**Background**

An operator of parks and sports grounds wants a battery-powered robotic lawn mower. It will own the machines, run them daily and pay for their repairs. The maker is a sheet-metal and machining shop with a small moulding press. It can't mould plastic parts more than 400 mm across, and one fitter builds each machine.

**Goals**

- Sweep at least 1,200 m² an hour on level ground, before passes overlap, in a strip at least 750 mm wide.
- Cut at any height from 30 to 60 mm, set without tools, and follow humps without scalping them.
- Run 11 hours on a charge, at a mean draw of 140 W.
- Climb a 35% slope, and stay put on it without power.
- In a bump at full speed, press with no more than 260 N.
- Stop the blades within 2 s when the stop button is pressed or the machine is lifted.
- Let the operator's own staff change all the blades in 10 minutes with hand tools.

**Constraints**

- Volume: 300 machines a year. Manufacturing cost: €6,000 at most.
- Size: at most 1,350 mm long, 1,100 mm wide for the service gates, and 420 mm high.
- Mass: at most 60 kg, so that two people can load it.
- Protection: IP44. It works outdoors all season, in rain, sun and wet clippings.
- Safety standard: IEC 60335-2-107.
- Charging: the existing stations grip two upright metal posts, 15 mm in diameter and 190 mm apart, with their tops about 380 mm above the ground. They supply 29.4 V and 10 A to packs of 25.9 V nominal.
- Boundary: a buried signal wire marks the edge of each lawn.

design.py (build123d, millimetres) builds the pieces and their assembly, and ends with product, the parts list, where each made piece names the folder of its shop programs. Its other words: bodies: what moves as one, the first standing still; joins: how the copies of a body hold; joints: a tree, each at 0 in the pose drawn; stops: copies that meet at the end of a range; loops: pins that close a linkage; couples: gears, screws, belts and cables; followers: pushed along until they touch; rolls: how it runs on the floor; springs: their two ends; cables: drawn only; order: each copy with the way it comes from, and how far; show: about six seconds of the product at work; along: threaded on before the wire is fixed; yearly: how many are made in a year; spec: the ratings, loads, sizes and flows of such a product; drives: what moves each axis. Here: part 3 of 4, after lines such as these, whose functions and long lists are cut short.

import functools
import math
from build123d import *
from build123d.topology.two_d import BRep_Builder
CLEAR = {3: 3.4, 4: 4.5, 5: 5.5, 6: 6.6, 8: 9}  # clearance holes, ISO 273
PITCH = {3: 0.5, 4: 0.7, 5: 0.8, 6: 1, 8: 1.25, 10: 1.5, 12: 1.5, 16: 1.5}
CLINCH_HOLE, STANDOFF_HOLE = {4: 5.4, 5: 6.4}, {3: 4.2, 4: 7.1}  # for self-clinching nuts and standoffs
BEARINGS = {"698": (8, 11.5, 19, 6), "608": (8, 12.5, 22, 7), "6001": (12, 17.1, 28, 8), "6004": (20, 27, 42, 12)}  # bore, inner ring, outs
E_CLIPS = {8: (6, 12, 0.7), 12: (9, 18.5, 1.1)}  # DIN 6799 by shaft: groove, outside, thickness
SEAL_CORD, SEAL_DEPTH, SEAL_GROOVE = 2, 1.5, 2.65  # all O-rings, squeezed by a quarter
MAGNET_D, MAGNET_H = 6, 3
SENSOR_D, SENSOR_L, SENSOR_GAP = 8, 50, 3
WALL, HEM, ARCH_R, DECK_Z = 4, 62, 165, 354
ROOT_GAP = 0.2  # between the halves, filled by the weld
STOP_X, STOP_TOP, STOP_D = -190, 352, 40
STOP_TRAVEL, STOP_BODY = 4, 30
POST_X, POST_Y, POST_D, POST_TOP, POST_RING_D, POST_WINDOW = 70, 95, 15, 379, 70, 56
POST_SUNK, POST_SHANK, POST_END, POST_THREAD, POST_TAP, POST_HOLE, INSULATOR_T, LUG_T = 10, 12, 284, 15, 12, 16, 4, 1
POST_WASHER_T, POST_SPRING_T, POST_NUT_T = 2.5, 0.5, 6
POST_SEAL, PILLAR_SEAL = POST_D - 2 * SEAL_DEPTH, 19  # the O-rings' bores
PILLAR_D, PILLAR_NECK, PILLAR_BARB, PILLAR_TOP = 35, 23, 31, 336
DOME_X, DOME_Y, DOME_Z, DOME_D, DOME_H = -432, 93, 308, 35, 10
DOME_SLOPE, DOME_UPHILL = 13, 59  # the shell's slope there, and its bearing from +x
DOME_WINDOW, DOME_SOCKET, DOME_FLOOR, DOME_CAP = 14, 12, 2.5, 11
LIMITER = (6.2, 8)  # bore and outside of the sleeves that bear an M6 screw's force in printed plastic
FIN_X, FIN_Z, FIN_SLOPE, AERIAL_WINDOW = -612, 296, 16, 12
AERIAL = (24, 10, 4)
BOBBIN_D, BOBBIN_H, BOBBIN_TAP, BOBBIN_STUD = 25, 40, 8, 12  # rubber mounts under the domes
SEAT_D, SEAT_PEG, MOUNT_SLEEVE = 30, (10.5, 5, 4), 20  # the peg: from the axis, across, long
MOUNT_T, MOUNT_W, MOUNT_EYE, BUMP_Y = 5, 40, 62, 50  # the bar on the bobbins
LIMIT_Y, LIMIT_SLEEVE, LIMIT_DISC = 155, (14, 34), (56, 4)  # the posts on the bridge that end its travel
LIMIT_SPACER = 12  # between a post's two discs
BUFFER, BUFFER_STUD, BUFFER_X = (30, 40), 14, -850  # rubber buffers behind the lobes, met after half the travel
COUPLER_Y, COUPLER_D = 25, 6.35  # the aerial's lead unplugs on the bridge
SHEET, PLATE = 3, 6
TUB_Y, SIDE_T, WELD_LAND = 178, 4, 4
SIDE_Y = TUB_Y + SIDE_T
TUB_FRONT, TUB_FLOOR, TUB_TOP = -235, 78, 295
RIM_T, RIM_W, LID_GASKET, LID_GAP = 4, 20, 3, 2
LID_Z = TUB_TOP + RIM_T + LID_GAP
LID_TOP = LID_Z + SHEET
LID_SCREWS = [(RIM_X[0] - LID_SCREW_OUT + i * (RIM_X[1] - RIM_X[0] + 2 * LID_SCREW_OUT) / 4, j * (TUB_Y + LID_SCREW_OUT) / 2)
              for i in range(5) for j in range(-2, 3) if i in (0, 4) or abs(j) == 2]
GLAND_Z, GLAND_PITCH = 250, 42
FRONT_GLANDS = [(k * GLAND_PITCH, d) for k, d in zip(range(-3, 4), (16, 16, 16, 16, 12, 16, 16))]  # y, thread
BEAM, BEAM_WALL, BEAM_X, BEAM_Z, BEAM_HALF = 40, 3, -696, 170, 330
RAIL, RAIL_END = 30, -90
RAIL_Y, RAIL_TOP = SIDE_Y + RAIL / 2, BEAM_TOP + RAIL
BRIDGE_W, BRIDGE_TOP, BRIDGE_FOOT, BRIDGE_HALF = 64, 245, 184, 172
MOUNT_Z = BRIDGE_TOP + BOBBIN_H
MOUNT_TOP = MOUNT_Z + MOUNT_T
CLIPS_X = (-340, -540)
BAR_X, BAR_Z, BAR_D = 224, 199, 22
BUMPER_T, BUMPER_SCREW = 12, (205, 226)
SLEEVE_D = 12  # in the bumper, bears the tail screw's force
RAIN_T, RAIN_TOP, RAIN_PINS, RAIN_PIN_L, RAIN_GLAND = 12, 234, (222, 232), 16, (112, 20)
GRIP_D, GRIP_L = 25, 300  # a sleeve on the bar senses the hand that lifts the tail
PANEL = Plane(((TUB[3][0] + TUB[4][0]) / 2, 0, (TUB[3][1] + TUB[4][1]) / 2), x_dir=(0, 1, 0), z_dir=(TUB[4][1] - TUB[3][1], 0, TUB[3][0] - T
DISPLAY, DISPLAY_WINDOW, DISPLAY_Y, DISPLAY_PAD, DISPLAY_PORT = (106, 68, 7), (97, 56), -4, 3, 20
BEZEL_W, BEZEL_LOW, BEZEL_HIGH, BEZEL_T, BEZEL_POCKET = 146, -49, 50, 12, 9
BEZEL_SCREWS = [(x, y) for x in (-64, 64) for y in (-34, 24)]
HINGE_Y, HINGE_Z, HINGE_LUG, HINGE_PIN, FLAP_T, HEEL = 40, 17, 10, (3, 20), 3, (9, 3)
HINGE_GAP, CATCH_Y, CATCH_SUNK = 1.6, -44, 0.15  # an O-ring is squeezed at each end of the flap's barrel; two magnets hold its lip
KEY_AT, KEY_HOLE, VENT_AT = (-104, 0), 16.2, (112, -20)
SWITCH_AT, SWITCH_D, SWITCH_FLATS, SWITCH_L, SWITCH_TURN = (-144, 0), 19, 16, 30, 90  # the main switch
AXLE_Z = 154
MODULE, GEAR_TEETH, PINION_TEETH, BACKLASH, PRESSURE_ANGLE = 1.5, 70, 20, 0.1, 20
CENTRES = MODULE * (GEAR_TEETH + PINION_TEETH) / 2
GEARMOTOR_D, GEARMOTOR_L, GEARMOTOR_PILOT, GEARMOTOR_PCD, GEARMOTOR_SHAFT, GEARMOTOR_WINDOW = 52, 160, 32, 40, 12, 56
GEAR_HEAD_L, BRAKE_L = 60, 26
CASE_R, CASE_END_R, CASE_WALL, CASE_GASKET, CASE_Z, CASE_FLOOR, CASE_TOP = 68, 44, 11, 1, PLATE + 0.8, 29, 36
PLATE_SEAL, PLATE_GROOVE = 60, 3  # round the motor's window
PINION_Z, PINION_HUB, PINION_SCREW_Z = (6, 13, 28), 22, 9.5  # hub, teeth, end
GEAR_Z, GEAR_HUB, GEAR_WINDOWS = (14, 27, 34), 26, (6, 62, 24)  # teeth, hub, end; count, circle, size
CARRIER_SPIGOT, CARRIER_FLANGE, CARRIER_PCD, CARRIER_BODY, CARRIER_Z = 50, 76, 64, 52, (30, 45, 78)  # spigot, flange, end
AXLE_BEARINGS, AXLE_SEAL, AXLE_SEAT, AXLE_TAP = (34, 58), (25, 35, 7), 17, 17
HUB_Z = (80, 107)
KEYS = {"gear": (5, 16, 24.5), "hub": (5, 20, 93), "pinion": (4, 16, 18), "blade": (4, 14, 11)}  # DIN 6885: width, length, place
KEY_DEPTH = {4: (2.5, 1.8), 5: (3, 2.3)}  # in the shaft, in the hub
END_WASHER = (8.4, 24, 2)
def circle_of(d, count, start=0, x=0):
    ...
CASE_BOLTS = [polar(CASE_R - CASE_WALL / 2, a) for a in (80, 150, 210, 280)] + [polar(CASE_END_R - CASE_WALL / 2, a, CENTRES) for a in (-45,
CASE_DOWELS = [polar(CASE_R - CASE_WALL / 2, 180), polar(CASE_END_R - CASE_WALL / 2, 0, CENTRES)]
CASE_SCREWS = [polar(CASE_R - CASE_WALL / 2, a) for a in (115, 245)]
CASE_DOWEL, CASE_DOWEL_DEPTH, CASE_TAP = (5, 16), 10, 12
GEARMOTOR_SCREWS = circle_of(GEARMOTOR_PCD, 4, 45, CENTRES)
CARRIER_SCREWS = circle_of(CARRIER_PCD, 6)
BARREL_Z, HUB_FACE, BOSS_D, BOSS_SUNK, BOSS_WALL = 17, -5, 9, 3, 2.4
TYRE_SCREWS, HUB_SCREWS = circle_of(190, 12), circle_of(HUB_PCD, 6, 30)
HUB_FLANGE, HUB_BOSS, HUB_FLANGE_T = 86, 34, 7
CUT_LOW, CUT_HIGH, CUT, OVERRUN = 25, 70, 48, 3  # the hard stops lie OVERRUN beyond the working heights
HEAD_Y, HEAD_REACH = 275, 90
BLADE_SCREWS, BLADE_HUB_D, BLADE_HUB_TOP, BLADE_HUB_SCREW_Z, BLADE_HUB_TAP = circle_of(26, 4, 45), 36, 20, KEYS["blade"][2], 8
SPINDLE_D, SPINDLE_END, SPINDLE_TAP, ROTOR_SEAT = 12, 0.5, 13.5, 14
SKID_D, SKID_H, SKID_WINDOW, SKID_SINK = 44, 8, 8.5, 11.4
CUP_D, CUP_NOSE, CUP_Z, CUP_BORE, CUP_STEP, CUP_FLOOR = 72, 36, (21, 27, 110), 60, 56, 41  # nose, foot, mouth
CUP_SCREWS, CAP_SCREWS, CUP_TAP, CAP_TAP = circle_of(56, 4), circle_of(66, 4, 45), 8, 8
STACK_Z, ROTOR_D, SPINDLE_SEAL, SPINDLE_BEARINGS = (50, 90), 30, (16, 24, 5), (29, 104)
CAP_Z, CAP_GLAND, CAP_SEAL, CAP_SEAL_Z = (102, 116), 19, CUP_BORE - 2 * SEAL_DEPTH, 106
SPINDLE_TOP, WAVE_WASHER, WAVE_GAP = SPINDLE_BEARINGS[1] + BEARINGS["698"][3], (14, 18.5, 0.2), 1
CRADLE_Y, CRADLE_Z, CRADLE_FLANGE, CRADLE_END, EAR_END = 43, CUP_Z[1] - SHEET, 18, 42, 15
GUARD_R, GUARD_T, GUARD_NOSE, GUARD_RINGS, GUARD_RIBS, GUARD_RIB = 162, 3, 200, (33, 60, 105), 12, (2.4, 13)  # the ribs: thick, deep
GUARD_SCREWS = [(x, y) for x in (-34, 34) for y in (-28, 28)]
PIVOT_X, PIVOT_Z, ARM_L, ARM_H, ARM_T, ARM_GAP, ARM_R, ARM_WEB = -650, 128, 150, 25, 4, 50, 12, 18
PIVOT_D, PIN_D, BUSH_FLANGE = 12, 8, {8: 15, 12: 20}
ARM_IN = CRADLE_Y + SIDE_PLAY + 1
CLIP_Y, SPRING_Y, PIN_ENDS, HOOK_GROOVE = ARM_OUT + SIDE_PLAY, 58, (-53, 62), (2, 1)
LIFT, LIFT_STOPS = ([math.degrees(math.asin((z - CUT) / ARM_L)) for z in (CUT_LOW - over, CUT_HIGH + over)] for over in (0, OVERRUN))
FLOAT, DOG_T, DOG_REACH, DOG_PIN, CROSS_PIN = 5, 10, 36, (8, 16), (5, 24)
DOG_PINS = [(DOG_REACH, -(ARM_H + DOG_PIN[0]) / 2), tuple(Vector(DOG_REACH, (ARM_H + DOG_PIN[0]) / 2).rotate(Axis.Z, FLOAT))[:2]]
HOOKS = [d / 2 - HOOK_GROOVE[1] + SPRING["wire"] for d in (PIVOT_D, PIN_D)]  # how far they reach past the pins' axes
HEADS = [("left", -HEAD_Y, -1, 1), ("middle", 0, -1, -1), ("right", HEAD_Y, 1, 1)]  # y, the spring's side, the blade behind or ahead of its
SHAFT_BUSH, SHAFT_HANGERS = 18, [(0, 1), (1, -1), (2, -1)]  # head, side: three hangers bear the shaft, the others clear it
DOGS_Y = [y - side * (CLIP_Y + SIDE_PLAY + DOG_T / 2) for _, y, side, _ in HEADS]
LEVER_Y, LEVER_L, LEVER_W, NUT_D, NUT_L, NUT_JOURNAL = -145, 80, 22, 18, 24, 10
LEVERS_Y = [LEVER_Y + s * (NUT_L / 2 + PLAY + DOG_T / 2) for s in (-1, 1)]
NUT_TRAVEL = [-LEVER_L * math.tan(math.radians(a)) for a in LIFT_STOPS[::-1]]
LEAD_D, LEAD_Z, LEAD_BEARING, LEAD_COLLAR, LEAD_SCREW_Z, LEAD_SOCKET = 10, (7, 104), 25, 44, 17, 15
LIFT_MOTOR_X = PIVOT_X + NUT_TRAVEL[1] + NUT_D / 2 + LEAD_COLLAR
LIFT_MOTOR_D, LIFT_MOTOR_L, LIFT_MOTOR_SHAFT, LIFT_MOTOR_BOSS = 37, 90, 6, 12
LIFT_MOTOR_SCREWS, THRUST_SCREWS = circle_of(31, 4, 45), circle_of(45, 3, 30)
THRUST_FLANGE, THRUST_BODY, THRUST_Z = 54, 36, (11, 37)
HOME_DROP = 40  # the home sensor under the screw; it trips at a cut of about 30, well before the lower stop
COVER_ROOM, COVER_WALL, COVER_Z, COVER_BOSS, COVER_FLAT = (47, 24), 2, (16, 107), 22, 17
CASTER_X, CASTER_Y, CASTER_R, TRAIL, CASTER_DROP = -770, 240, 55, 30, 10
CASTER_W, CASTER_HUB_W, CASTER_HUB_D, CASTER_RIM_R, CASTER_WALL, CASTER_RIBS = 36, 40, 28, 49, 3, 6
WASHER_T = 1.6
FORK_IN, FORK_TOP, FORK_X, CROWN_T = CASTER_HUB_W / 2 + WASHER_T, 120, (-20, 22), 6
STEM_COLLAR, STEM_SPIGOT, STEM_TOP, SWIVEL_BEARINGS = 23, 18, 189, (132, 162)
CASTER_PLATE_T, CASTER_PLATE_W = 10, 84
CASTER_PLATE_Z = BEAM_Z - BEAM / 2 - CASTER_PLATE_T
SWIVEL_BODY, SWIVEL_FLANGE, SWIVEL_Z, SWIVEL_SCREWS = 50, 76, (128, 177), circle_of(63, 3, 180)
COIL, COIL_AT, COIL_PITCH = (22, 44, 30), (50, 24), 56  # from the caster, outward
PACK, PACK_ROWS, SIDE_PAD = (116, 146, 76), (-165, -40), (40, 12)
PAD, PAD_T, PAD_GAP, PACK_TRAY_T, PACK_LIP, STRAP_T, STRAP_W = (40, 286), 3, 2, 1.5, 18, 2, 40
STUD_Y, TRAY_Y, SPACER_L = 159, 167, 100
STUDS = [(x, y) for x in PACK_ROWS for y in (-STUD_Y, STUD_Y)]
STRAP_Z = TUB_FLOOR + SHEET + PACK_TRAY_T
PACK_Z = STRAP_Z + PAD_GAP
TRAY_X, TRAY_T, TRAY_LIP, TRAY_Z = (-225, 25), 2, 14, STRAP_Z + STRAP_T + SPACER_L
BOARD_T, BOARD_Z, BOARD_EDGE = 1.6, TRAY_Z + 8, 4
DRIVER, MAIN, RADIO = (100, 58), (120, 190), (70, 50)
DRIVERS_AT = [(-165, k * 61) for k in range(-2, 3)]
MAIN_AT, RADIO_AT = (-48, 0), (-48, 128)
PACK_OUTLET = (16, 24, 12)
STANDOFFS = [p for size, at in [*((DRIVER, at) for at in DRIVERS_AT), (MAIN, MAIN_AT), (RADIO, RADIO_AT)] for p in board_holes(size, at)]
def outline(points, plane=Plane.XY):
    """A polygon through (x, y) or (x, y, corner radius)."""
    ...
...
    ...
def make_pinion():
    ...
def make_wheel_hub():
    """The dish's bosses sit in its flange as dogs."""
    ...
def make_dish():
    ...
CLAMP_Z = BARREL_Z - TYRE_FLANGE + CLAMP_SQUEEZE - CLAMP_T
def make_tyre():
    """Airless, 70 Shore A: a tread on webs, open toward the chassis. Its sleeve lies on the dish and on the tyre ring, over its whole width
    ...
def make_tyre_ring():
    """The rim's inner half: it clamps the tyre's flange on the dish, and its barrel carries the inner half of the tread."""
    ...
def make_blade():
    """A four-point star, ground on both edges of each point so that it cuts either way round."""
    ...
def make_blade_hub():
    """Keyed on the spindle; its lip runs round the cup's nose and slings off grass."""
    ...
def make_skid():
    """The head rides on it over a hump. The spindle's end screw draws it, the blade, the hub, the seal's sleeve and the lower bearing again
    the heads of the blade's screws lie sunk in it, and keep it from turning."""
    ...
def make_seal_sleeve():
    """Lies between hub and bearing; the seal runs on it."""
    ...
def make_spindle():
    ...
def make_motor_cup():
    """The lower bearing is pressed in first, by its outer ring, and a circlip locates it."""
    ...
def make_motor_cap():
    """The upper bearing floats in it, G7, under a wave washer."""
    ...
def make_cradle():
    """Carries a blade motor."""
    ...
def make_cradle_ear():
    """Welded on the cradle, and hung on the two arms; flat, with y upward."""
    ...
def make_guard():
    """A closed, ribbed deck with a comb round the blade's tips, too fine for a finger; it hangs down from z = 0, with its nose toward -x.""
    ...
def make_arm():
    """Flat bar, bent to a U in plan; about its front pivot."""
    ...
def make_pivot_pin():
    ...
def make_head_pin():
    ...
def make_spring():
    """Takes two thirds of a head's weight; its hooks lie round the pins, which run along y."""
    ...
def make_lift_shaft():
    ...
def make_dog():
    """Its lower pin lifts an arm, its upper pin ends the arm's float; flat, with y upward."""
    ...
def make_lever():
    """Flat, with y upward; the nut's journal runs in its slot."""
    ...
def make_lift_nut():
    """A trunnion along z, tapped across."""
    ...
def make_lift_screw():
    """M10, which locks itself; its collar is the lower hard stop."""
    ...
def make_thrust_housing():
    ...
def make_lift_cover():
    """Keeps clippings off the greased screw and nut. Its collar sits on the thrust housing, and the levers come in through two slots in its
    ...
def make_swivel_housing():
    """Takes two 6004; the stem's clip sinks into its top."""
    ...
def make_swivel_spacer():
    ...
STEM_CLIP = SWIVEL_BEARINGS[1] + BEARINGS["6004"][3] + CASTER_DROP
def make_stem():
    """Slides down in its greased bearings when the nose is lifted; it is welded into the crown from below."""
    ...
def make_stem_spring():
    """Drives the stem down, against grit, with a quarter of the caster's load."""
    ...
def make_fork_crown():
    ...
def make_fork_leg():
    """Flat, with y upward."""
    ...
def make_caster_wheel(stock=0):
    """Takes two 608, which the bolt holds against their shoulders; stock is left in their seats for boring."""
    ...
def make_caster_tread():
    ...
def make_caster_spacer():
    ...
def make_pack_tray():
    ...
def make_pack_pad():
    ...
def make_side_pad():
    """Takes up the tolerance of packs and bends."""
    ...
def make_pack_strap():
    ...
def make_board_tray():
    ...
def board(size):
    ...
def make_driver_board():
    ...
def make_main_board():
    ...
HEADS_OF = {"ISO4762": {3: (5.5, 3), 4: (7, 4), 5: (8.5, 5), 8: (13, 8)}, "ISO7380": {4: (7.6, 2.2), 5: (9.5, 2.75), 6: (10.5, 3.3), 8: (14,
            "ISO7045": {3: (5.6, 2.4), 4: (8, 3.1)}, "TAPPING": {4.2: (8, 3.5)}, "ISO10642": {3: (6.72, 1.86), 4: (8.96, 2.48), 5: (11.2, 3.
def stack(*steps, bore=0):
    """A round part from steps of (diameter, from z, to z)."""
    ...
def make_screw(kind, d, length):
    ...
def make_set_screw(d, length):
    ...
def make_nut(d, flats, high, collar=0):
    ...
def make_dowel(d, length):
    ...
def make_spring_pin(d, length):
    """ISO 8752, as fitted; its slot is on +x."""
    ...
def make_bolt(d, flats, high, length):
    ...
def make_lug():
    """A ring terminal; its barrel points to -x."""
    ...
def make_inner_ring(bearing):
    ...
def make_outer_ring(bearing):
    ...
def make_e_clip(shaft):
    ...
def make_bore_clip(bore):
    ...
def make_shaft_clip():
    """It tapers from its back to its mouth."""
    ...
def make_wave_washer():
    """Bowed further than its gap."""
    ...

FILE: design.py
def make_key(key):
    """Lies on the floor of its seat, on the +x side of a shaft along z."""
    width, length, _ = KEYS[key]
    with BuildPart() as part:
        with BuildSketch(Plane.YZ):
            SlotOverall(length, width, rotation=90)
        extrude(amount=width)
    return part.part


def make_bush(d, length):
    return stack((BUSH_FLANGE[d], -1, 0), (d + 2, 0, length), bore=d)


def make_shaft_bush():
    return stack((SHAFT_BUSH + 4, -1, 0), (SHAFT_BUSH, 0, PLATE), bore=PIVOT_D)


def make_bobbin():
    with BuildPart() as bobbin:
        add(stack((BOBBIN_D, 0, BOBBIN_H), (6, BOBBIN_H, BOBBIN_H + BOBBIN_STUD)))
        extrude(spots([(0, 0)], 6), BOBBIN_TAP + 2, mode=Mode.SUBTRACT)
    return bobbin.part


def make_buffer():
    with BuildPart() as buffer:
        revolve(half_section((0, -BUFFER_STUD), (6, -BUFFER_STUD, 0.6), (6, 0), (BUFFER[0], 0), (*BUFFER, 3), (0, BUFFER[1])), Axis.Z)
    return buffer.part


def make_dome_cap():
    """Hides the dome's screw."""
    head = DOME_SEAT + DOME_FLOOR + HEADS_OF["ISO7380"][6][1]
    with BuildPart() as cap:
        revolve(half_section((DOME_CAP - 2, head - 1), (DOME_CAP, head - 1), (DOME_CAP, DOME_H - 1), (DOME_CAP / 2, DOME_H), (0, DOME_H + 0.2), (0, head), (DOME_CAP - 3, head)), Axis.Z)
    return cap.part


def make_clinch_nut(m):
    return stack((CLINCH_HOLE[m], -0.9, 0), ({4: 7.9, 5: 8.7}[m], 0, 2), bore=m)


BLIND_NUT_TAP = 7


def make_blind_nut(m):
    """A self-clinching nut with a closed end."""
    collar = {4: 7.9, 5: 8.7}[m]
    with BuildPart() as nut:
        revolve(half_section((m, -0.9), (CLINCH_HOLE[m], -0.9), (CLINCH_HOLE[m], 0), (collar, 0), (collar, 2.3), (m + 1.2, 2.3), (m + 1.2, 10.2), (0, 10.2), (0, BLIND_NUT_TAP + 1), (m, BLIND_NUT_TAP + 1)), Axis.Z)
    return nut.part


GLANDS = {12: (15, 16.7, 22, 6.5), 16: (19, 21.2, 25, 10)}  # flats, cap, height, bore


def make_gland(m):
    flats, cap, high, bore = GLANDS[m]
    with BuildPart() as gland:
        revolve(half_section((0, -8), (m, -8), (m, 5.5), (cap, 5.5), (cap, high, 2), (0, high)), Axis.Z)
        with BuildSketch():
            RegularPolygon(flats / 2, 6, major_radius=False)
        extrude(amount=3.5)
        Hole(bore / 2)
    return gland.part


def make_o_ring(bore):
    with BuildPart() as ring:
        Torus((bore + SEAL_CORD) / 2, SEAL_CORD / 2)
    return ring.part


def make_wheel_motor():
    """Planetary head, brushless motor and brake; the pilot is on +z."""
    brake, head = BRAKE_L - GEARMOTOR_L, -GEAR_HEAD_L
    with BuildPart() as motor:
        add(stack((GEARMOTOR_D - 4, -GEARMOTOR_L, brake), (GEARMOTOR_D, brake, head - 4), (GEARMOTOR_D - 2, head - 4, head), (GEARMOTOR_D, head, 0), (GEARMOTOR_PILOT - 0.03, 0, 3)))
        extrude(spots([(0, 0)], GEARMOTOR_SHAFT + 0.06, Plane.XY.offset(3)), -23, mode=Mode.SUBTRACT)
        extrude(spots(circle_of(GEARMOTOR_PCD, 4, 45), 5), -12, mode=Mode.SUBTRACT)
    return motor.part


def make_wheel_motor_shaft():
    with BuildPart() as shaft:
        add(stack((GEARMOTOR_SHAFT, -20, PINION_Z[2])))
        extrude(key_seat(GEARMOTOR_SHAFT, "pinion"), 5, mode=Mode.SUBTRACT)
    return shaft.part


def make_stator():
    """The stack, with its end windings and Hall sensors."""
    start, end = STACK_Z
    with BuildPart() as stator:
        revolve(half_section((ROTOR_D + 4, start - 7), (CUP_STEP - 2, start - 7, 2), (CUP_STEP - 2, start), (CUP_BORE - 0.04, start, 0.4), (CUP_BORE - 0.04, end), (CUP_STEP - 2, end), (CUP_STEP - 2, end + 8, 2),
                             (ROTOR_D + 4, end + 8), (ROTOR_D + 4, end), (ROTOR_D + 1, end), (ROTOR_D + 1, start), (ROTOR_D + 4, start)), Axis.Z)
    return stator.part


def make_rotor():
    with BuildPart() as rotor:
        revolve(half_section((ROTOR_SEAT, STACK_Z[0], 0.4), (ROTOR_D, STACK_Z[0]), (ROTOR_D, STACK_Z[1]), (ROTOR_SEAT, STACK_Z[1])), Axis.Z)
    return rotor.part


def make_lift_motor():
    """Motor and encoder lie in one sealed can, with a gland at its end."""
    with BuildPart() as motor:
        add(stack((14, -LIFT_MOTOR_L, 10 - LIFT_MOTOR_L), (LIFT_MOTOR_D, 10 - LIFT_MOTOR_L, 0), (LIFT_MOTOR_BOSS - 0.05, 0, 5)))
        extrude(spots([(0, 0)], LIFT_MOTOR_SHAFT + 0.04, Plane.XY.offset(5)), -15, mode=Mode.SUBTRACT)
        extrude(spots(LIFT_MOTOR_SCREWS, 3), -6, mode=Mode.SUBTRACT)
    return motor.part


def make_lift_motor_shaft():
    with BuildPart() as shaft:
        add(stack((LIFT_MOTOR_SHAFT - 0.02, -10, 21)))
        with Locations((0, LIFT_MOTOR_SHAFT / 2 - 0.5, 9)):
            Box(6, 1, 12, align=(Align.CENTER, Align.MIN, Align.MIN), mode=Mode.SUBTRACT)
    return shaft.part


def make_box(size, radius):
    with BuildPart() as part:
        with BuildSketch():
            RectangleRounded(*size[:2], radius)
        extrude(amount=size[2])
    return part.part


def make_pack():
    with BuildPart() as pack:
        add(make_box(PACK, 6))
        with Locations((PACK[0] / 2 - PACK_OUTLET[0], 0, PACK[2])):
            add(make_box(PACK_OUTLET, 3))
    return pack.part


def make_coil():
    with BuildPart() as coil:
        add(make_box(COIL, 5))
        add(make_box((14, COIL_PITCH + 12, 3), 4))
        with Locations((0, -COIL_PITCH / 2), (0, COIL_PITCH / 2)):
            Hole(CLEAR[4] / 2)
    return coil.part


def make_radio():
    with BuildPart() as radio:
        add(board(RADIO))
        add(make_box((RADIO[0] - 20, RADIO[1] - 6, 9), 1))
    return radio.part


STOP_COLLAR = STOP_TOP - LID_TOP - 16


def make_stop_switch():
    with BuildPart() as switch:
        add(stack((21, -42, -14), (22, -14, 0), (STOP_BODY, 0, STOP_COLLAR - STOP_TRAVEL)))
        revolve(half_section((0, STOP_COLLAR), (20.1, STOP_COLLAR), (20.1, 16), (24, 16), (24, 8), (0, 8)), Axis.Z, mode=Mode.SUBTRACT)
    return switch.part


def make_stop_button():
    top = STOP_TOP - LID_TOP
    with BuildPart() as button:
        revolve(half_section((0, 13), (23.9, 13), (23.9, 16), (20, 16), (20, STOP_COLLAR), (28, STOP_COLLAR), (28, top - 9), (STOP_D, top - 8), (STOP_D, top - 2, 1.5), (16, top), (0, top)), Axis.Z)
    return button.part


def make_power_key():
    return stack((16, -16, 0), (19, 0, 2))


def key_lug(d, angle):
    """The lug on the main switch's barrel, or the room that it turns in."""
    with BuildPart() as lug:
        revolve(half_section((0, -16), (d, -16), (d, -12), (0, -12)), Axis.Z, angle)
    return lug.part


def make_main_switch():
    with BuildPart() as switch:
        extrude(flatted(SWITCH_D, SWITCH_FLATS), -SWITCH_L)
        revolve(half_section((0, 0), (SWITCH_D + 4, 0), (SWITCH_D + 4, 4, 1), (0, 4)), Axis.Z)
        extrude(spots([(0, 0)], 10.1, Plane.XY.offset(4)), -20, mode=Mode.SUBTRACT)
        add(key_lug(14, 30 + SWITCH_TURN), mode=Mode.SUBTRACT)
    return switch.part


def make_main_key():
    """The barrel with its key, switched on."""
    with BuildPart() as key:
        add([stack((10, -16, 4)), key_lug(13.5, 30)])
        extrude(outline([(-4, 4), (4, 4), (4, 8), (10, 10, 3), (10, 24, 6), (-10, 24, 6), (-10, 10, 3), (-4, 8)], Plane.YZ), 1.2, both=True)
    return key.part


def make_cable_clip():
    """Sticks on z = 0; the loom runs along x."""
    with BuildPart() as clip:
        add(make_box((18, 22, 2), 2))
        extrude(outline([(-9, 2), (9, 2), (9, 16, 4), (-9, 16, 4)], Plane.YZ), 4, both=True)
        extrude(outline([(-7.5, 2), (7.5, 2), (7.5, 14.5, 2.5), (-7.5, 14.5, 2.5)], Plane.YZ), 4, both=True, mode=Mode.SUBTRACT)
    return clip.part


# ---------------------------------------------------------------- places
SIDES = (-1, 1)  # left, right
TO_X, TO_Y, TO_NY, FLIP = Rot(0, 90, 0), Rot(-90, 0, 0), Rot(90, 0, 0), Rot(180, 0, 0)  # they turn z to +x, +y, -y and -z


def outward(side):
    return TO_Y if side > 0 else TO_NY


def upright(y, x=0, z=0):
    """For a flat piece drawn with y upward; its thickness runs toward -y."""
    return Pos(x, y, z) * TO_NY


def on(frames, places=((0, 0),), z=0, turn=Location()):
    """Each of the places at height z, in each of the frames."""
    return [frame * Pos(x, y, z) * turn for frame in frames for x, y in places]


def at_heights(frames, heights):
    return [frame * Pos(0, 0, z) for frame in frames for z in heights]


WORLD = [Location()]
DRIVES = [Pos(0, s * SIDE_Y, AXLE_Z) * outward(s) for s in SIDES]
PINIONS = on(DRIVES, [(CENTRES, 0)], turn=Rot(0, 0, 180 / PINION_TEETH))
WHEELS = on(DRIVES, z=HUB_Z[1])
BLADES_AT = [(PIVOT_X + ARM_L + behind * HEAD_REACH, y) for _, y, _, behind in HEADS]
CUTTERS = [Pos(x, y, CUT) * Rot(0, 0, 90 + 90 * head[3]) for (x, y), head in zip(BLADES_AT, HEADS)]
GUARDS = [Pos(x, y, CUT + CRADLE_Z) for x, y in BLADES_AT]
ARMS = [Pos(PIVOT_X, y, z) for _, y, _, _ in HEADS for z in (PIVOT_Z, PIVOT_Z + ARM_GAP)]
PIVOT_PINS = [Pos(PIVOT_X, y, PIVOT_Z + ARM_GAP) * outward(side) for _, y, side, _ in HEADS]
HEAD_PINS = [Pos(PIVOT_X + ARM_L, y, z) * outward(side) for _, y, side, _ in HEADS for z in (PIVOT_Z, PIVOT_Z + ARM_GAP)]
SPRING_ENDS = [((PIVOT_X, y + side * SPRING_Y, PIVOT_Z + ARM_GAP), (PIVOT_X + ARM_L, y + side * SPRING_Y, PIVOT_Z)) for _, y, side, _ in HEADS]
NUT_AT = (PIVOT_X, LEVER_Y, PIVOT_Z + LEVER_L)
LEAD = [Plane((LIFT_MOTOR_X, *NUT_AT[1:]), x_dir=(0, -1, 0), z_dir=(-1, 0, 0)).location]
HOME_TIP = LIFT_MOTOR_X - PIVOT_X - LEVER_W / 2 - (LEVER_L - HOME_DROP) * math.tan(math.radians(-LIFT_STOPS[0])) - SENSOR_GAP
CASTERS = [Pos(CASTER_X, s * CASTER_Y, 0) for s in SIDES]
ROLLERS = on(CASTERS, [(TRAIL, 0)], CASTER_R, TO_Y)
BRACKET_TOP = RAIL_TOP + SIDE_T
COILS = [Pos(CASTER_X + COIL_AT[0], s * (CASTER_Y + COIL_AT[1]), BRACKET_TOP) for s in SIDES]
MOUNTS = [Pos(DOME_X, s * DOME_Y, 0) * Rot(0, 0, s * DOME_UPHILL) for s in SIDES]
LIMITS = [Pos(DOME_X, s * LIMIT_Y, BRIDGE_TOP) for s in SIDES]
LIMIT_DISCS_Z = (LIMIT_SLEEVE[1], LIMIT_SLEEVE[1] + LIMIT_DISC[1] + LIMIT_SPACER)
BUMPS = [(DOME_X, s * BUMP_Y) for s in SIDES]
POSTS = [Pos(POST_X, s * POST_Y, 0) for s in SIDES]
POST_SPRING_Z = LID_Z - INSULATOR_T - POST_WASHER_T
COUPLER_AT = Pos(DOME_X, COUPLER_Y, BRIDGE_TOP)
WALL_AT = [PANEL.location]
FLAP_AT = PANEL.location * Pos(0, HINGE_Y, HINGE_Z)
SWITCH_ON = PANEL.location * Pos(SWITCH_AT)
FIN_AT = Pos(FIN_X, 0, FIN_Z) * Rot(0, -FIN_SLOPE, 0)
PACKS_AT = [(x, s * PACK[1] / 2) for x in PACK_ROWS for s in SIDES]
ROWS = [(x, 0) for x in PACK_ROWS]
GLANDS_AT = {m: [Pos(TUB_FRONT, y, GLAND_Z) * Rot(0, -90, 0) for y, d in FRONT_GLANDS if d == m] for m in GLANDS}
GLANDS_AT[12] += on(WALL_AT, [RAIN_GLAND])
# Hall sensors: the origin is the sensing face, the body lies along +z. Each with the near face and the thickness of what holds it
SENSORS = [*((f, RAIL_TOP - STEM_TOP - SENSOR_GAP, SIDE_T) for f in on(CASTERS, z=STEM_TOP + SENSOR_GAP)),
           *((f, BOBBIN_H - SENSOR_GAP, SIDE_T) for f in on(WORLD, BUMPS, MOUNT_Z - SENSOR_GAP, FLIP)),
           (on(LEAD, [HOME_AT], HOME_TIP, FLIP)[0], HOME_TIP - PLATE, PLATE)]
MAGNETS = [*on(CASTERS, z=STEM_TOP - MAGNET_H), *on(WORLD, BUMPS, MOUNT_Z), Pos(PIVOT_X + LEVER_W / 2 - MAGNET_H, LEVERS_Y[1], NUT_AT[2] - HOME_DROP) * TO_X,
           *at_heights(on(WALL_AT, [(0, CATCH_Y)], BEZEL_T), (-CATCH_SUNK - MAGNET_H, CATCH_SUNK))]


if __name__ == "__main__":
    many = lambda places, part: [place * part for place in places]
    ring_6004, ring_6001, ring_608, ring_698 = ((make_inner_ring(b), make_outer_ring(b)) for b in ("6004", "6001", "608", "698"))
    nut_m8, washer_m8, clip_12, clip_28 = make_nut(8, 13, 6.8, 2.4), stack((16, 0, WASHER_T), bore=8.4), make_e_clip(12), make_bore_clip(28)
    assembly = Compound(children=[
        # Chassis
        Location() * make_tub(),  # Tub-1
        *[upright(y) * part for part in [make_side_plate()] for y in (-TUB_Y, SIDE_Y)],  # Side plate
        Pos(0, 0, TUB_TOP) * make_rim(),  # Rim-1
        *many([Pos(BEAM_X - BEAM / 2, s * RAIL_Y, RAIL_TOP - RAIL / 2) * TO_X for s in SIDES], make_rail()),  # Rail
        Pos(BEAM_X, -BEAM_HALF, BEAM_Z) * TO_Y * make_beam(),  # Beam-1
        Pos(DOME_X, 0, RAIL_TOP) * make_bridge(),  # Bridge-1
        *many([upright(h[1] + y, PIVOT_X, PIVOT_Z) for h in HEADS for y in (PLATE - CRADLE_Y, CRADLE_Y)], make_hanger()),  # Hanger
        *many(on(CASTERS, z=CASTER_PLATE_Z), make_caster_plate()),  # Caster plate
        *many([CASTERS[0] * below(BRACKET_TOP), CASTERS[1] * Pos(0, 0, RAIL_TOP)], make_front_bracket()),  # Front bracket
        LEAD[0] * make_motor_bracket(),  # Motor bracket-1
        *many(on(DRIVES, CASE_BOLTS, -SIDE_T, FLIP), make_blind_nut(5)),  # Side nut
        *many(on(WALL_AT, BEZEL_SCREWS, -SHEET, FLIP), make_blind_nut(4)),  # Panel nut
        *many(on(WORLD, STUDS, TUB_FLOOR), stack((5, 0, 16))),  # Floor stud
        *many(on(WORLD, LID_SCREWS, TUB_TOP), stack((STANDOFF_HOLE[4], 0, RIM_T + LID_GAP), bore=4)),  # Rim standoff
        Pos(0, 0, TUB_TOP + RIM_T) * make_lid_gasket(),  # Lid gasket-1
        Pos(0, 0, LID_Z) * make_lid(),  # Lid-1
        *many(on(WORLD, LID_SCREWS, LID_TOP), make_screw("ISO7380", 4, 8)),  # Lid screw
        # Wheel drives
        *many(DRIVES, make_motor_plate()),  # Motor plate

        *many(on(DRIVES, [(CENTRES, 0)], SEAL_DEPTH / 2), make_o_ring(PLATE_SEAL)),  # Plate seal
        *many(on(DRIVES, [(CENTRES, 0)]), make_wheel_motor()),  # Wheel motor
        *many(PINIONS, make_wheel_motor_shaft()),  # Wheel motor shaft
        *many(on(DRIVES, GEARMOTOR_SCREWS, PLATE), make_screw("ISO4762", 5, 16)),  # Wheel motor screw
        *many(on(PINIONS, [(GEARMOTOR_SHAFT / 2 - KEY_DEPTH[4][0], 0)], KEYS["pinion"][2]), make_key("pinion")),  # Pinion key
        *many(PINIONS, make_pinion()),  # Pinion
        *many(on(PINIONS, [(0, -GEARMOTOR_SHAFT / 2 - 5)], PINION_SCREW_Z, TO_NY), make_set_screw(4, 5)),  # Pinion screw
        *many(on(DRIVES, z=PLATE), make_case_gasket()),  # Case gasket
        *many(DRIVES, make_gear_case()),  # Gear case
        *many(on(DRIVES, CASE_DOWELS, CASE_Z + CASE_DOWEL_DEPTH - CASE_DOWEL[1]), make_dowel(*CASE_DOWEL)),  # Case dowel
        *many(on(DRIVES, CASE_SCREWS, 0.1, FLIP), make_screw("ISO10642", 4, 16)),  # Case screw
        *many(on(DRIVES, CASE_BOLTS, CASE_TOP), make_screw("ISO4762", 5, 45)),  # Drive bolt
        *many(DRIVES, make_carrier()),  # Carrier
        *many(on(DRIVES, CARRIER_SCREWS, CARRIER_Z[1]), make_screw("ISO4762", 5, 16)),  # Carrier screw
        *many(at_heights(DRIVES, AXLE_BEARINGS), ring_6004[0]),  # Axle bearing inner
        *many(at_heights(DRIVES, AXLE_BEARINGS), ring_6004[1]),  # Axle bearing outer
        *many(on(DRIVES, z=AXLE_BEARINGS[0]), make_bore_clip(42)),  # Carrier clip
        *many(on(DRIVES, z=AXLE_BEARINGS[0] + BEARINGS["6004"][3]), make_axle_spacer()),  # Axle spacer
        *many(on(DRIVES, z=CARRIER_Z[2]), stack((AXLE_SEAL[1], -AXLE_SEAL[2], 0), bore=AXLE_SEAL[0])),  # Axle seal
        *many(DRIVES, make_axle()),  # Axle
        *many(on(DRIVES, [(AXLE_SEAT / 2 - KEY_DEPTH[5][0], 0)], KEYS["gear"][2]), make_key("gear")),  # Gear key
        *many(DRIVES, make_gear()),  # Gear
        *many(on(DRIVES, z=GEAR_Z[0], turn=FLIP), stack((END_WASHER[1], 0, END_WASHER[2]), bore=END_WASHER[0])),  # Gear washer
        *many(on(DRIVES, z=GEAR_Z[0] - END_WASHER[2], turn=FLIP), make_screw("ISO7380", 8, 16)),  # Gear screw
        *many(on(DRIVES, [(AXLE_SEAT / 2 - KEY_DEPTH[5][0], 0)], KEYS["hub"][2]), make_key("hub")),  # Hub key
        # Drive wheels
        *many(WHEELS, make_wheel_hub()),  # Wheel hub
        *many(WHEELS, make_dish()),  # Dish
        *many(on(WHEELS, HUB_SCREWS, HUB_FACE - HUB_FLANGE_T, FLIP), make_screw("TAPPING", 4.2, 19)),  # Dish screw
        *many(WHEELS, make_tyre()),  # Tyre
        *many(on(WHEELS, z=CLAMP_Z), make_tyre_ring()),  # Tyre ring
        *many(on(WHEELS, TYRE_SCREWS, CLAMP_Z, FLIP), make_screw("TAPPING", 4.2, 19)),  # Tyre screw
        *many(WHEELS, stack((END_WASHER[1], 0, END_WASHER[2]), bore=END_WASHER[0])),  # Wheel washer
        *many(on(WHEELS, z=END_WASHER[2]), make_screw("ISO7380", 8, 16)),  # Wheel bolt
        # Cutter heads
        *many(CUTTERS, make_motor_cup()),  # Motor cup
        *many(CUTTERS, make_stator()),  # Blade stator
        *many(CUTTERS, make_rotor()),  # Blade rotor
        *many(CUTTERS, make_spindle()),  # Spindle
        *many(on(CUTTERS, z=SPINDLE_BEARINGS[0]), ring_6001[0]),  # Lower bearing inner
        *many(on(CUTTERS, z=SPINDLE_BEARINGS[0]), ring_6001[1]),  # Lower bearing outer
        *many(on(CUTTERS, z=SPINDLE_BEARINGS[0] + BEARINGS["6001"][3], turn=FLIP), clip_28),  # Cup clip
        *many(on(CUTTERS, z=SPINDLE_BEARINGS[1]), ring_698[0]),  # Upper bearing inner
        *many(on(CUTTERS, z=SPINDLE_BEARINGS[1]), ring_698[1]),  # Upper bearing outer
        *many(on(CUTTERS, z=SPINDLE_TOP - 0.1), make_wave_washer()),  # Wave washer
        *many(CUTTERS, make_seal_sleeve()),  # Seal sleeve
        *many(on(CUTTERS, z=CUP_Z[0]), stack((SPINDLE_SEAL[1], 0, SPINDLE_SEAL[2]), bore=SPINDLE_SEAL[0])),  # Spindle seal
        *many(CUTTERS, make_motor_cap()),  # Motor cap
        *many(on(CUTTERS, z=CAP_SEAL_Z), make_o_ring(CAP_SEAL)),  # Cap seal
        *many(on(CUTTERS, CAP_SCREWS, CAP_Z[1]), make_screw("ISO4762", 3, 12)),  # Cap screw
        *many(on(CUTTERS, [(-CAP_GLAND, 0)], CAP_Z[1]), make_gland(16)),  # Motor gland
        *many(CUTTERS, make_cradle()),  # Cradle
        *many([frame * upright(y) for frame in CUTTERS for y in (SHEET - CRADLE_Y, CRADLE_Y)], make_cradle_ear()),  # Cradle ear
        *many(on(CUTTERS, GUARD_SCREWS, CUP_Z[1]), make_clinch_nut(4)),  # Cradle nut
        *many(on(CUTTERS, CUP_SCREWS, CRADLE_Z, FLIP), make_screw("ISO7380", 4, 10)),  # Cup screw
        *many(GUARDS, make_guard()),  # Guard
        *many(on(CUTTERS, GUARD_SCREWS, CRADLE_Z - GUARD_T, FLIP), make_screw("ISO7380", 4, 10)),  # Guard screw
        *many(on(CUTTERS, [(SPINDLE_D / 2 - KEY_DEPTH[4][0], 0)], KEYS["blade"][2]), make_key("blade")),  # Blade key
        *many(CUTTERS, make_blade_hub()),  # Blade hub
        *many(on(CUTTERS, [(SPINDLE_D / 2 - KEY_DEPTH[4][0] + KEYS["blade"][0] + 10, 0)], BLADE_HUB_SCREW_Z, TO_X), make_set_screw(4, 10)),  # Blade hub screw
        *many(CUTTERS, make_blade()),  # Blade
        *many(on(CUTTERS, BLADE_SCREWS, turn=FLIP), make_screw("ISO7380", 4, 8)),  # Blade screw
        *many(CUTTERS, make_skid()),  # Skid
        *many(on(CUTTERS, z=0.1 - SKID_H, turn=FLIP), make_screw("ISO10642", 5, 20)),  # Spindle screw
        # Lift
        *many(ARMS, make_arm()),  # Arm
        *many([arm * Pos(0, s * ARM_IN, 0) * outward(s) for arm in ARMS for s in SIDES], make_bush(PIVOT_D, ARM_T)),  # Pivot bush
        *many([arm * Pos(ARM_L, s * ARM_IN, 0) * outward(s) for arm in ARMS for s in SIDES], make_bush(PIN_D, ARM_T)),  # Pin bush
        *many([ARMS[2 * k] * Pos(0, s * (CRADLE_Y - PLATE), 0) * outward(s) for k, s in SHAFT_HANGERS], make_shaft_bush()),  # Shaft bush
        *many(PIVOT_PINS, make_pivot_pin()),  # Pivot pin
        *many(at_heights(PIVOT_PINS, (-CLIP_Y - E_CLIPS[12][2], CLIP_Y)), clip_12),  # Pivot clip
        *many(HEAD_PINS, make_head_pin()),  # Head pin
        *many(at_heights(HEAD_PINS, (-CLIP_Y - E_CLIPS[8][2], CLIP_Y)), make_e_clip(8)),  # Head clip
        *many([Plane(a, Vector(0, 1, 0).cross(Vector(b) - Vector(a)), Vector(b) - Vector(a)).offset(-HOOKS[0]).location for a, b in SPRING_ENDS], make_spring()),  # Spring
        Pos(PIVOT_X, 0, PIVOT_Z) * TO_Y * make_lift_shaft(),  # Lift shaft-1
        *many([upright(y, PIVOT_X, PIVOT_Z) for y in DOGS_Y], make_dog()),  # Dog
        *many([Pos(PIVOT_X + x, y - h[2] * DOG_T / 2, PIVOT_Z + z) * outward(h[2]) for y, h in zip(DOGS_Y, HEADS) for x, z in DOG_PINS], make_spring_pin(*DOG_PIN)),  # Dog pin
        *many([upright(y, PIVOT_X, PIVOT_Z) for y in LEVERS_Y], make_lever()),  # Lever
        *many([*(Pos(PIVOT_X, y, PIVOT_Z - ARM_R) for y in DOGS_Y), *(Pos(PIVOT_X - ARM_R, y, PIVOT_Z) * TO_X for y in LEVERS_Y)], make_spring_pin(*CROSS_PIN)),  # Cross pin
        Pos(NUT_AT) * TO_Y * make_lift_nut(),  # Lift nut-1
        LEAD[0] * make_lift_screw(),  # Lift screw-1
        *many(at_heights(on(LEAD, z=LEAD_COLLAR + NUT_D + NUT_TRAVEL[1] - NUT_TRAVEL[0]), (0, 5)), make_nut(LEAD_D, 16, 5)),  # Stop nut
        LEAD[0] * Pos(0, LIFT_MOTOR_SHAFT / 2 + 3.5, LEAD_SCREW_Z) * TO_Y * make_set_screw(4, 4),  # Coupling screw-1
        LEAD[0] * Pos(0, 0, LEAD_BEARING) * ring_6001[0],  # Thrust bearing inner-1
        LEAD[0] * Pos(0, 0, LEAD_BEARING) * ring_6001[1],  # Thrust bearing outer-1
        LEAD[0] * below(LEAD_BEARING) * clip_12,  # Lift screw clip-1
        LEAD[0] * below(LEAD_BEARING + BEARINGS["6001"][3]) * clip_28,  # Thrust clip-1
        LEAD[0] * make_thrust_housing(),  # Thrust housing-1
        *many(on(LEAD, THRUST_SCREWS, THRUST_Z[0]), make_screw("ISO4762", 4, 12)),  # Thrust screw
        LEAD[0] * make_lift_cover(),  # Lift cover-1
        LEAD[0] * Pos(0, THRUST_BODY / 2, LEAD_SCREW_Z) * TO_Y * stack((LIMITER[1], 0, COVER_BOSS - THRUST_BODY / 2), bore=LIMITER[0]),  # Cover sleeve-1
        LEAD[0] * Pos(0, COVER_BOSS, LEAD_SCREW_Z) * TO_Y * make_screw("ISO7380", 6, 10),  # Cover screw-1
        LEAD[0] * make_lift_motor(),  # Lift motor-1
        LEAD[0] * make_lift_motor_shaft(),  # Lift motor shaft-1
        *many(on(LEAD, LIFT_MOTOR_SCREWS, PLATE - 0.04), make_screw("ISO10642", 3, 10)),  # Lift motor screw
        # Casters
        *many(CASTERS, make_swivel_housing()),  # Swivel housing
        *many(on(CASTERS, SWIVEL_SCREWS, CASTER_PLATE_Z - PLATE, FLIP), make_screw("ISO4762", 5, 16)),  # Swivel screw
        *many(at_heights(CASTERS, SWIVEL_BEARINGS), ring_6004[0]),  # Swivel bearing inner
        *many(at_heights(CASTERS, SWIVEL_BEARINGS), ring_6004[1]),  # Swivel bearing outer
        *many(on(CASTERS, z=SWIVEL_BEARINGS[0] + BEARINGS["6004"][3]), make_swivel_spacer()),  # Swivel spacer
        *many(on(CASTERS, z=SWIVEL_BEARINGS[0]), make_bore_clip(42)),  # Swivel clip
        *many(CASTERS, make_stem()),  # Stem
        *many(on(CASTERS, z=FORK_TOP), make_stem_spring()),  # Stem spring
        *many(on(CASTERS, z=STEM_CLIP), make_shaft_clip()),  # Stem clip
        *many(on(CASTERS, z=FORK_TOP - CROWN_T), make_fork_crown()),  # Fork crown
        *many([frame * upright(y) for frame in CASTERS for y in (-FORK_IN, FORK_IN + SHEET)], make_fork_leg()),  # Fork leg
        *many(ROLLERS, make_caster_wheel()),  # Caster wheel
        *many(ROLLERS, make_caster_tread()),  # Caster tread
        *many(at_heights(ROLLERS, (-CASTER_HUB_W / 2, CASTER_HUB_W / 2 - BEARINGS["608"][3])), ring_608[0]),  # Caster bearing inner
        *many(at_heights(ROLLERS, (-CASTER_HUB_W / 2, CASTER_HUB_W / 2 - BEARINGS["608"][3])), ring_608[1]),  # Caster bearing outer
        *many(on(ROLLERS, z=BEARINGS["608"][3] - CASTER_HUB_W / 2), make_caster_spacer()),  # Caster spacer
        *many(at_heights(ROLLERS, (-FORK_IN, FORK_IN - WASHER_T)), stack((14, 0, WASHER_T), bore=8.4)),  # Caster washer
        *many(on(ROLLERS, z=FORK_IN + SHEET), make_screw("ISO4762", 8, 60)),  # Caster bolt
        *many(on(ROLLERS, z=-FORK_IN - SHEET, turn=FLIP), nut_m8),  # Caster nut
        # Sensors
        *many([frame for frame, _, _ in SENSORS], stack((SENSOR_D, 0, SENSOR_L))),  # Hall sensor
        *many([frame * Pos(0, 0, z) for frame, face, t in SENSORS for z in (face - 4, face + t)], make_nut(SENSOR_D, 13, 4)),  # Sensor nut
        *many(MAGNETS, stack((MAGNET_D, 0, MAGNET_H))),  # Magnet
        *many(COILS, make_coil()),  # Boundary coil
        *many(on(COILS, [(0, -COIL_PITCH / 2), (0, COIL_PITCH / 2)], 3), make_screw("ISO7380", 4, 8)),  # Coil screw
        *many([Pos(x, s * RAIL_Y, RAIL_TOP) for s in SIDES for x in CLIPS_X], make_cable_clip()),  # Cable clip
        # Packs and boards
        *many(on(WORLD, ROWS, TUB_FLOOR + SHEET), make_pack_tray()),  # Pack tray
        *many(at_heights(on(WORLD, ROWS), (STRAP_Z, PACK_Z + PACK[2] + PAD_GAP - PAD_T)), make_pack_pad()),  # Pack pad
        *many([Plane((x + s * (PACK[0] / 2 + PAD_GAP), y, PACK_Z + 7), (0, 1, 0), (-s, 0, 0)).location for x, y in PACKS_AT for s in SIDES], make_side_pad()),  # Lip pad
        *many([Pos(x, s * (PACK[1] + PAD_GAP), PACK_Z + PACK[2] / 2) * outward(-s) for x in PACK_ROWS for s in SIDES], make_side_pad()),  # End pad
        *many(on(WORLD, PACKS_AT, PACK_Z), make_pack()),  # Pack
        *many(on(WORLD, ROWS, STRAP_Z), make_pack_strap()),  # Pack strap
        *many(on(WORLD, STUDS, STRAP_Z + STRAP_T), make_nut(5, 8, SPACER_L)),  # Tray spacer
        Pos(0, 0, TRAY_Z) * make_board_tray(),  # Board tray-1
        *many(on(WORLD, STUDS, TRAY_Z + TRAY_T), make_screw("ISO7380", 5, 10)),  # Tray screw
        *many(on(WORLD, STANDOFFS, TRAY_Z), stack((STANDOFF_HOLE[3], 0, BOARD_Z - TRAY_Z), bore=3)),  # Standoff
        *many(on(WORLD, DRIVERS_AT, BOARD_Z), make_driver_board()),  # Driver board
        Pos(*MAIN_AT, BOARD_Z) * make_main_board(),  # Main board-1
        Pos(*RADIO_AT, BOARD_Z) * make_radio(),  # Radio module-1
        *many(on(WORLD, STANDOFFS, BOARD_Z + BOARD_T), make_screw("ISO7045", 3, 6)),  # Board screw
        *many(GLANDS_AT[12], make_gland(12)),  # Small gland
        *many(on(GLANDS_AT[12], z=-SHEET, turn=FLIP), make_nut(12, 17, 5)),  # Small gland nut
        *many(GLANDS_AT[16], make_gland(16)),  # Large gland
        *many(on(GLANDS_AT[16], z=-SHEET, turn=FLIP), make_nut(16, 22, 5)),  # Large gland nut
        WALL_AT[0] * Pos(*VENT_AT) * stack((12, -10, 0), (17, 0, 6)),  # Vent-1
        WALL_AT[0] * Pos(*VENT_AT, -SHEET) * FLIP * make_nut(12, 17, 5),  # Vent nut-1
        COUPLER_AT * stack((COUPLER_D, -12, 0), (9, 0, 2), (COUPLER_D, 2, 10)),  # Aerial coupler-1
        COUPLER_AT * below(-SIDE_T) * make_nut(COUPLER_D, 8, 2),  # Coupler nut-1
        # Lid fittings
        Pos(STOP_X, 0, LID_TOP) * make_stop_switch(),  # Stop switch-1
        Pos(STOP_X, 0, LID_TOP) * make_stop_button(),  # Stop button-1
        Pos(STOP_X, 0, LID_Z) * FLIP * make_nut(22, 27, 6),  # Switch nut-1
        *many(on(POSTS, z=LID_TOP), make_pillar()),  # Pillar
        *many(on(POSTS, z=LID_TOP + SEAL_DEPTH / 2), make_o_ring(PILLAR_SEAL)),  # Pillar seal
        *many(on(POSTS, z=PILLAR_TOP), make_charging_post()),  # Charging post
        *many(on(POSTS, z=PILLAR_TOP - POST_SUNK / 2), make_o_ring(POST_SEAL)),  # Post seal
        *many(on(POSTS, z=LID_Z), make_post_insulator()),  # Post insulator
        *many(on(POSTS, z=POST_SPRING_Z), stack((24, 0, POST_WASHER_T), bore=13)),  # Post washer
        *many(on(POSTS, z=POST_SPRING_Z, turn=FLIP), stack((24, 0, POST_SPRING_T), bore=13)),  # Post spring washer
        *many(on(POSTS, z=POST_SPRING_Z - POST_SPRING_T, turn=FLIP), make_nut(POST_SHANK, 18, POST_NUT_T)),  # Post nut
        *many(on(POSTS, z=POST_END, turn=FLIP), make_lug()),  # Post lug
        *many(on(POSTS, z=POST_END - LUG_T, turn=FLIP), make_bolt(6, 10, 4, 10)),  # Post bolt
        # Tail
        Pos(BAR_X, -TUB_Y, BAR_Z) * TO_Y * make_tail_bar(),  # Tail bar-1
        Pos(BAR_X, -GRIP_L / 2, BAR_Z) * TO_Y * stack((GRIP_D, 0, GRIP_L), bore=BAR_D + 0.1),  # Grip sensor-1
        upright(-SIDE_Y) * make_left_bumper(),  # Left bumper-1
        upright(SIDE_Y + BUMPER_T) * make_right_bumper(),  # Right bumper-1
        *many([Pos(BAR_X, s * SIDE_Y, BAR_Z) * outward(s) for s in SIDES], stack((SLEEVE_D, 0, BUMPER_T), bore=8.2)),  # Bumper sleeve
        *many([Pos(BAR_X, s * (SIDE_Y + BUMPER_T), BAR_Z) * outward(s) for s in SIDES], washer_m8),  # Tail washer
        *many([Pos(BAR_X, s * (SIDE_Y + BUMPER_T + WASHER_T), BAR_Z) * outward(s) for s in SIDES], make_screw("ISO7380", 8, 30)),  # Tail screw
        Pos(BUMPER_SCREW[0], -TUB_Y, BUMPER_SCREW[1]) * TO_Y * make_screw("TAPPING", 4.2, 13),  # Bumper screw-1
        upright(TUB_Y) * make_rain_holder(),  # Rain holder-1
        Pos(BUMPER_SCREW[0], TUB_Y - RAIN_T, BUMPER_SCREW[1]) * TO_NY * make_screw("TAPPING", 4.2, 25),  # Holder screw-1
        *many([Pos(x, TUB_Y - RAIN_T / 2, RAIN_TOP + 4 - RAIN_PIN_L) for x in RAIN_PINS], make_dowel(4, RAIN_PIN_L)),  # Rain electrode
        WALL_AT[0] * make_bezel(),  # Bezel-1
        WALL_AT[0] * Pos(0, DISPLAY_Y) * make_display_pad(),  # Display pad-1
        WALL_AT[0] * Pos(0, DISPLAY_Y, BEZEL_POCKET - DISPLAY[2]) * make_box(DISPLAY, 1),  # Display-1
        *many(on(WALL_AT, BEZEL_SCREWS, BEZEL_T - 4.5), make_screw("ISO4762", 4, 16)),  # Bezel screw
        FLAP_AT * make_flap(),  # Flap-1
        *many([FLAP_AT * Pos(x, 0, 0) * TO_X for x in (-BEZEL_W / 2, BEZEL_W / 2 - HINGE_PIN[1])], make_dowel(*HINGE_PIN)),  # Hinge pin
        *many([FLAP_AT * Pos(s * (BEZEL_W / 2 - HINGE_LUG - HINGE_GAP / 2), 0, 0) * TO_X for s in SIDES], make_o_ring(HINGE_PIN[0])),  # Hinge ring
        WALL_AT[0] * Pos(*KEY_AT) * make_power_key(),  # Power key-1
        WALL_AT[0] * Pos(*KEY_AT, -SHEET) * FLIP * make_nut(16, 19, 4),  # Key nut-1
        SWITCH_ON * make_main_switch(),  # Main switch-1
        SWITCH_ON * make_main_key(),  # Main key-1
        SWITCH_ON * below(-SHEET) * make_nut(SWITCH_D, 22, 4),  # Main switch nut-1
        # Shell
        Pos(0, -ROOT_GAP / 2) * make_left_shell(),  # Left shell-1
        Pos(0, ROOT_GAP / 2) * make_right_shell(),  # Right shell-1
        Pos(0, -ROOT_GAP / 2) * make_left_nose_cap(),  # Left nose cap-1
        Pos(0, ROOT_GAP / 2) * make_right_nose_cap(),  # Right nose cap-1
        FIN_AT * make_fin(),  # Fin-1
        FIN_AT * Pos(8, 0, 2) * make_box(AERIAL, 1),  # Aerial-1
        POSTS[0] * Pos(0, 0, DECK_Z) * make_post_ring(),  # Red post ring-1
        POSTS[1] * Pos(0, 0, DECK_Z) * make_post_ring(),  # Grey post ring-1
        *many(on(MOUNTS, z=BRIDGE_TOP), make_bobbin()),  # Bobbin
        *many(on(MOUNTS, z=BRIDGE_TOP - SIDE_T, turn=FLIP), make_screw("ISO7380", 6, 12)),  # Bobbin screw
        Pos(DOME_X, 0, MOUNT_Z) * make_mount_bar(),  # Mount bar-1
        *many(LIMITS, stack((LIMIT_SLEEVE[0], 0, LIMIT_SLEEVE[1]), bore=8.2)),  # Limit sleeve
        *many(at_heights(LIMITS, LIMIT_DISCS_Z), make_limit_disc()),  # Limit disc
        *many(on(LIMITS, z=LIMIT_DISCS_Z[0] + LIMIT_DISC[1]), stack((LIMIT_SLEEVE[0], 0, LIMIT_SPACER), bore=8.2)),  # Limit spacer
        *many(on(LIMITS, z=LIMIT_DISCS_Z[1] + LIMIT_DISC[1]), make_screw("ISO7380", 8, 70)),  # Limit screw
        *many(on(LIMITS, z=-SIDE_T, turn=FLIP), nut_m8),  # Limit nut
        *many([Pos(BUFFER_X, s * CASTER_Y, CASTER_PLATE_Z + CASTER_PLATE_T / 2) * Rot(0, -90, 0) for s in SIDES], make_buffer()),  # Nose buffer
        *many(on(MOUNTS, z=MOUNT_TOP), make_mount_seat()),  # Mount seat
        *many(on(MOUNTS, z=DOME_Z), make_dome()),  # Dome
        *many(on(MOUNTS, z=MOUNT_TOP), make_nut(6, 10, MOUNT_SLEEVE)),  # Mount sleeve
        *many(on(MOUNTS, z=MOUNT_TOP + MOUNT_SLEEVE), stack((LIMITER[1], 0, DOME_FLOOR), bore=LIMITER[0])),  # Dome sleeve
        *many(on(MOUNTS, z=MOUNT_TOP + MOUNT_SLEEVE + DOME_FLOOR), make_screw("ISO7380", 6, 12)),  # Dome screw
        *many(on(MOUNTS, z=DOME_Z), make_dome_cap()),  # Dome cap
    ])


# ---------------------------------------------------------------- the product
def copies(*names, each=1, of=0):
    """Of each name, the copies that belong to unit number `of`, which has `each` of them."""
    return [f"{name}-{of * each + k + 1}" for name in names for k in range(each)]


def made(names, material, finish, **more):
    return {name: {"folder": name.lower().replace(" ", "_"), "material": material, "finish": finish, **more} for name in names.split(", ")}


def bought(names, what, **more):
    return {name: {"bought": what, **more} for name in names.split(", ")}


def bearings(size, grams, *places, steel="steel", suffix="2RS"):
    bore, _, outside, width = BEARINGS[size]
    return {f"{place} bearing {ring}": {"bought": f"sealed {steel} ball bearing {size}-{suffix}, {bore}x{outside}x{width}", "finish": "steel", "material": steel, "grams": round(share * grams, 1)}
            for place in places for ring, share in (("inner", 0.3), ("outer", 0.7))}


def thread(male, d, start, end, pitch=None):
    return {"male": male, "d": d, "pitch": pitch or PITCH[d], "from": list(start), "to": list(end)}


def along_z(male, d, z0, z1, pitch=None, places=((0, 0),)):
    return [thread(male, d, (x, y, z0), (x, y, z1), pitch) for x, y in places]


def xyz(frame, x=0, y=0, z=0):
    return list((frame * Pos(x, y, z)).position)


def way(frame, x=0, y=0, z=1):
    return list(Vector(xyz(frame, x, y, z)) - frame.position)


BLACK, STEEL = "black paint", "stainless steel"
AL_SHEET, AL_BAR, AL_TUBE, STAINLESS, RUBBER = "aluminium 5052-H32", "aluminium 6061-T6", "aluminium 6063-T6", "stainless steel 304", "rubber EPDM"
WHEEL_MOTOR = "brushless motor with planetary gear head, 24 V 100 W, 28:1, 0.32 N m at 3000 rpm, with Hall sensors, axial lead and spring-applied brake of 0.4 N m"
BLADE_MOTOR = "frameless brushless motor 60 x 40, 24 V 120 W, 0.38 N m at 3000 rpm, with Hall sensors and thermistor"
LIFT_MOTOR = "sealed DC gear motor 37 mm, IP65, 24 V 8 W, 45 rpm, 1 N m, with Hall encoder and shaft seal"
STOP = "emergency stop switch 22 mm, 2 NC, 24 V 3 A, IP65, twist release"
MAIN_SWITCH = "key switch 19 mm, 30 V 4 A, IP65, key removable when off"
pieces = {
    **made("Left shell, Right shell", "ASA", "black plastic"),
    **made("Left nose cap, Right nose cap, Fin, Mount seat", RUBBER, "black rubber"),
    "Red post ring": {"folder": "post_ring", "material": RUBBER, "finish": "#c0281e plastic"},
    "Grey post ring": {"folder": "post_ring", "material": RUBBER, "finish": "#a4abb2 plastic"},

    **made("Tub, Side plate, Rim, Lid, Bridge, Hanger, Caster plate, Front bracket, Motor bracket", AL_SHEET, BLACK),
    **made("Rail, Beam", AL_TUBE, BLACK),
    **made("Cradle, Cradle ear, Mount bar, Limit disc, Pack tray, Pack strap, Board tray", AL_SHEET, "aluminium"),
    **made("Motor plate, Gear case, Carrier, Wheel hub, Motor cup, Motor cap, Blade hub, Thrust housing, Swivel housing, Tail bar, Swivel spacer, Caster spacer, Axle spacer", AL_BAR, "aluminium"),
    **made("Gear, Pinion", "steel C45", "steel"),
    **made("Axle, Spindle, Seal sleeve, Skid, Pivot pin, Head pin, Lift screw, Stem, Fork crown, Fork leg, Charging post", STAINLESS, STEEL),
    **made("Spring, Stem spring", STAINLESS, STEEL),
    **made("Blade", "stainless steel 420", STEEL),
    **made("Dog, Lever", "mild steel S235", "zinc steel"),
    **made("Arm", "structural steel S355", "zinc steel"),
    **made("Lift shaft", "alloy steel 42CrMo4", "zinc steel"),  # bar that is sold quenched and tempered
    **made("Lift nut", "phosphor bronze", "bronze"),
    **made("Dish, Tyre ring", "ASA", "white plastic"),
    **made("Tyre, Caster tread", "rubber NR", "black rubber"),
    **made("Guard", "PP-GF30", "black plastic"),
    **made("Caster wheel", "PA6-GF30", "black plastic"),
    **made("Case gasket", "rubber NBR", "black rubber"),
    **made("Pack pad, Display pad, Lid gasket", "foam", "black foam"),
    **{name: {"folder": "side_pad", "material": "foam", "finish": "black foam"} for name in ("Lip pad", "End pad")},
    **made("Pillar, Post insulator, Left bumper, Right bumper", "acetal (POM)", "black plastic"),
    **made("Bezel, Flap, Rain holder, Lift cover, Dome", "PA12", "black plastic"),
    **made("Driver board, Main board", "FR4", "green paint"),
    **bought("Wheel motor", WHEEL_MOTOR, finish="dark grey paint", material="steel", grams=1620, threads=along_z(False, 5, 0, -12, places=circle_of(GEARMOTOR_PCD, 4, 45))),
    **bought("Wheel motor shaft", WHEEL_MOTOR, finish="steel", material="steel", grams=42),
    **bought("Blade stator", BLADE_MOTOR, finish="copper", material="steel", grams=560),
    **bought("Blade rotor", BLADE_MOTOR, finish="blackened steel", material="steel", grams=165),
    **bought("Lift motor", LIFT_MOTOR, finish="steel", material="steel", grams=260, threads=along_z(False, 3, 0, -6, places=LIFT_MOTOR_SCREWS)),
    **bought("Lift motor shaft", LIFT_MOTOR, finish="steel", material="steel", grams=7),
    **bought("Pack", "lithium-ion battery pack 25.9 V 15 Ah (7S), with protection board, thermistor and 15 A fuse", finish="blue plastic", material="ABS", grams=2450),
    **bought("Display", "touch display 4.3 inch, 5 V 1.2 W, serial", finish="black glass", material="glass", grams=75),
    **bought("Radio module", "GNSS, mobile-network and Bluetooth module 5 V 2 W", finish="steel", material="FR4", grams=30),
    **bought("Aerial", "GNSS and mobile-network chip aerial with coaxial lead", finish="beige plastic", material="FR4", grams=6),
    **bought("Boundary coil", "potted pick-up coil 150 mH", finish="black plastic", material="PA6", grams=60),
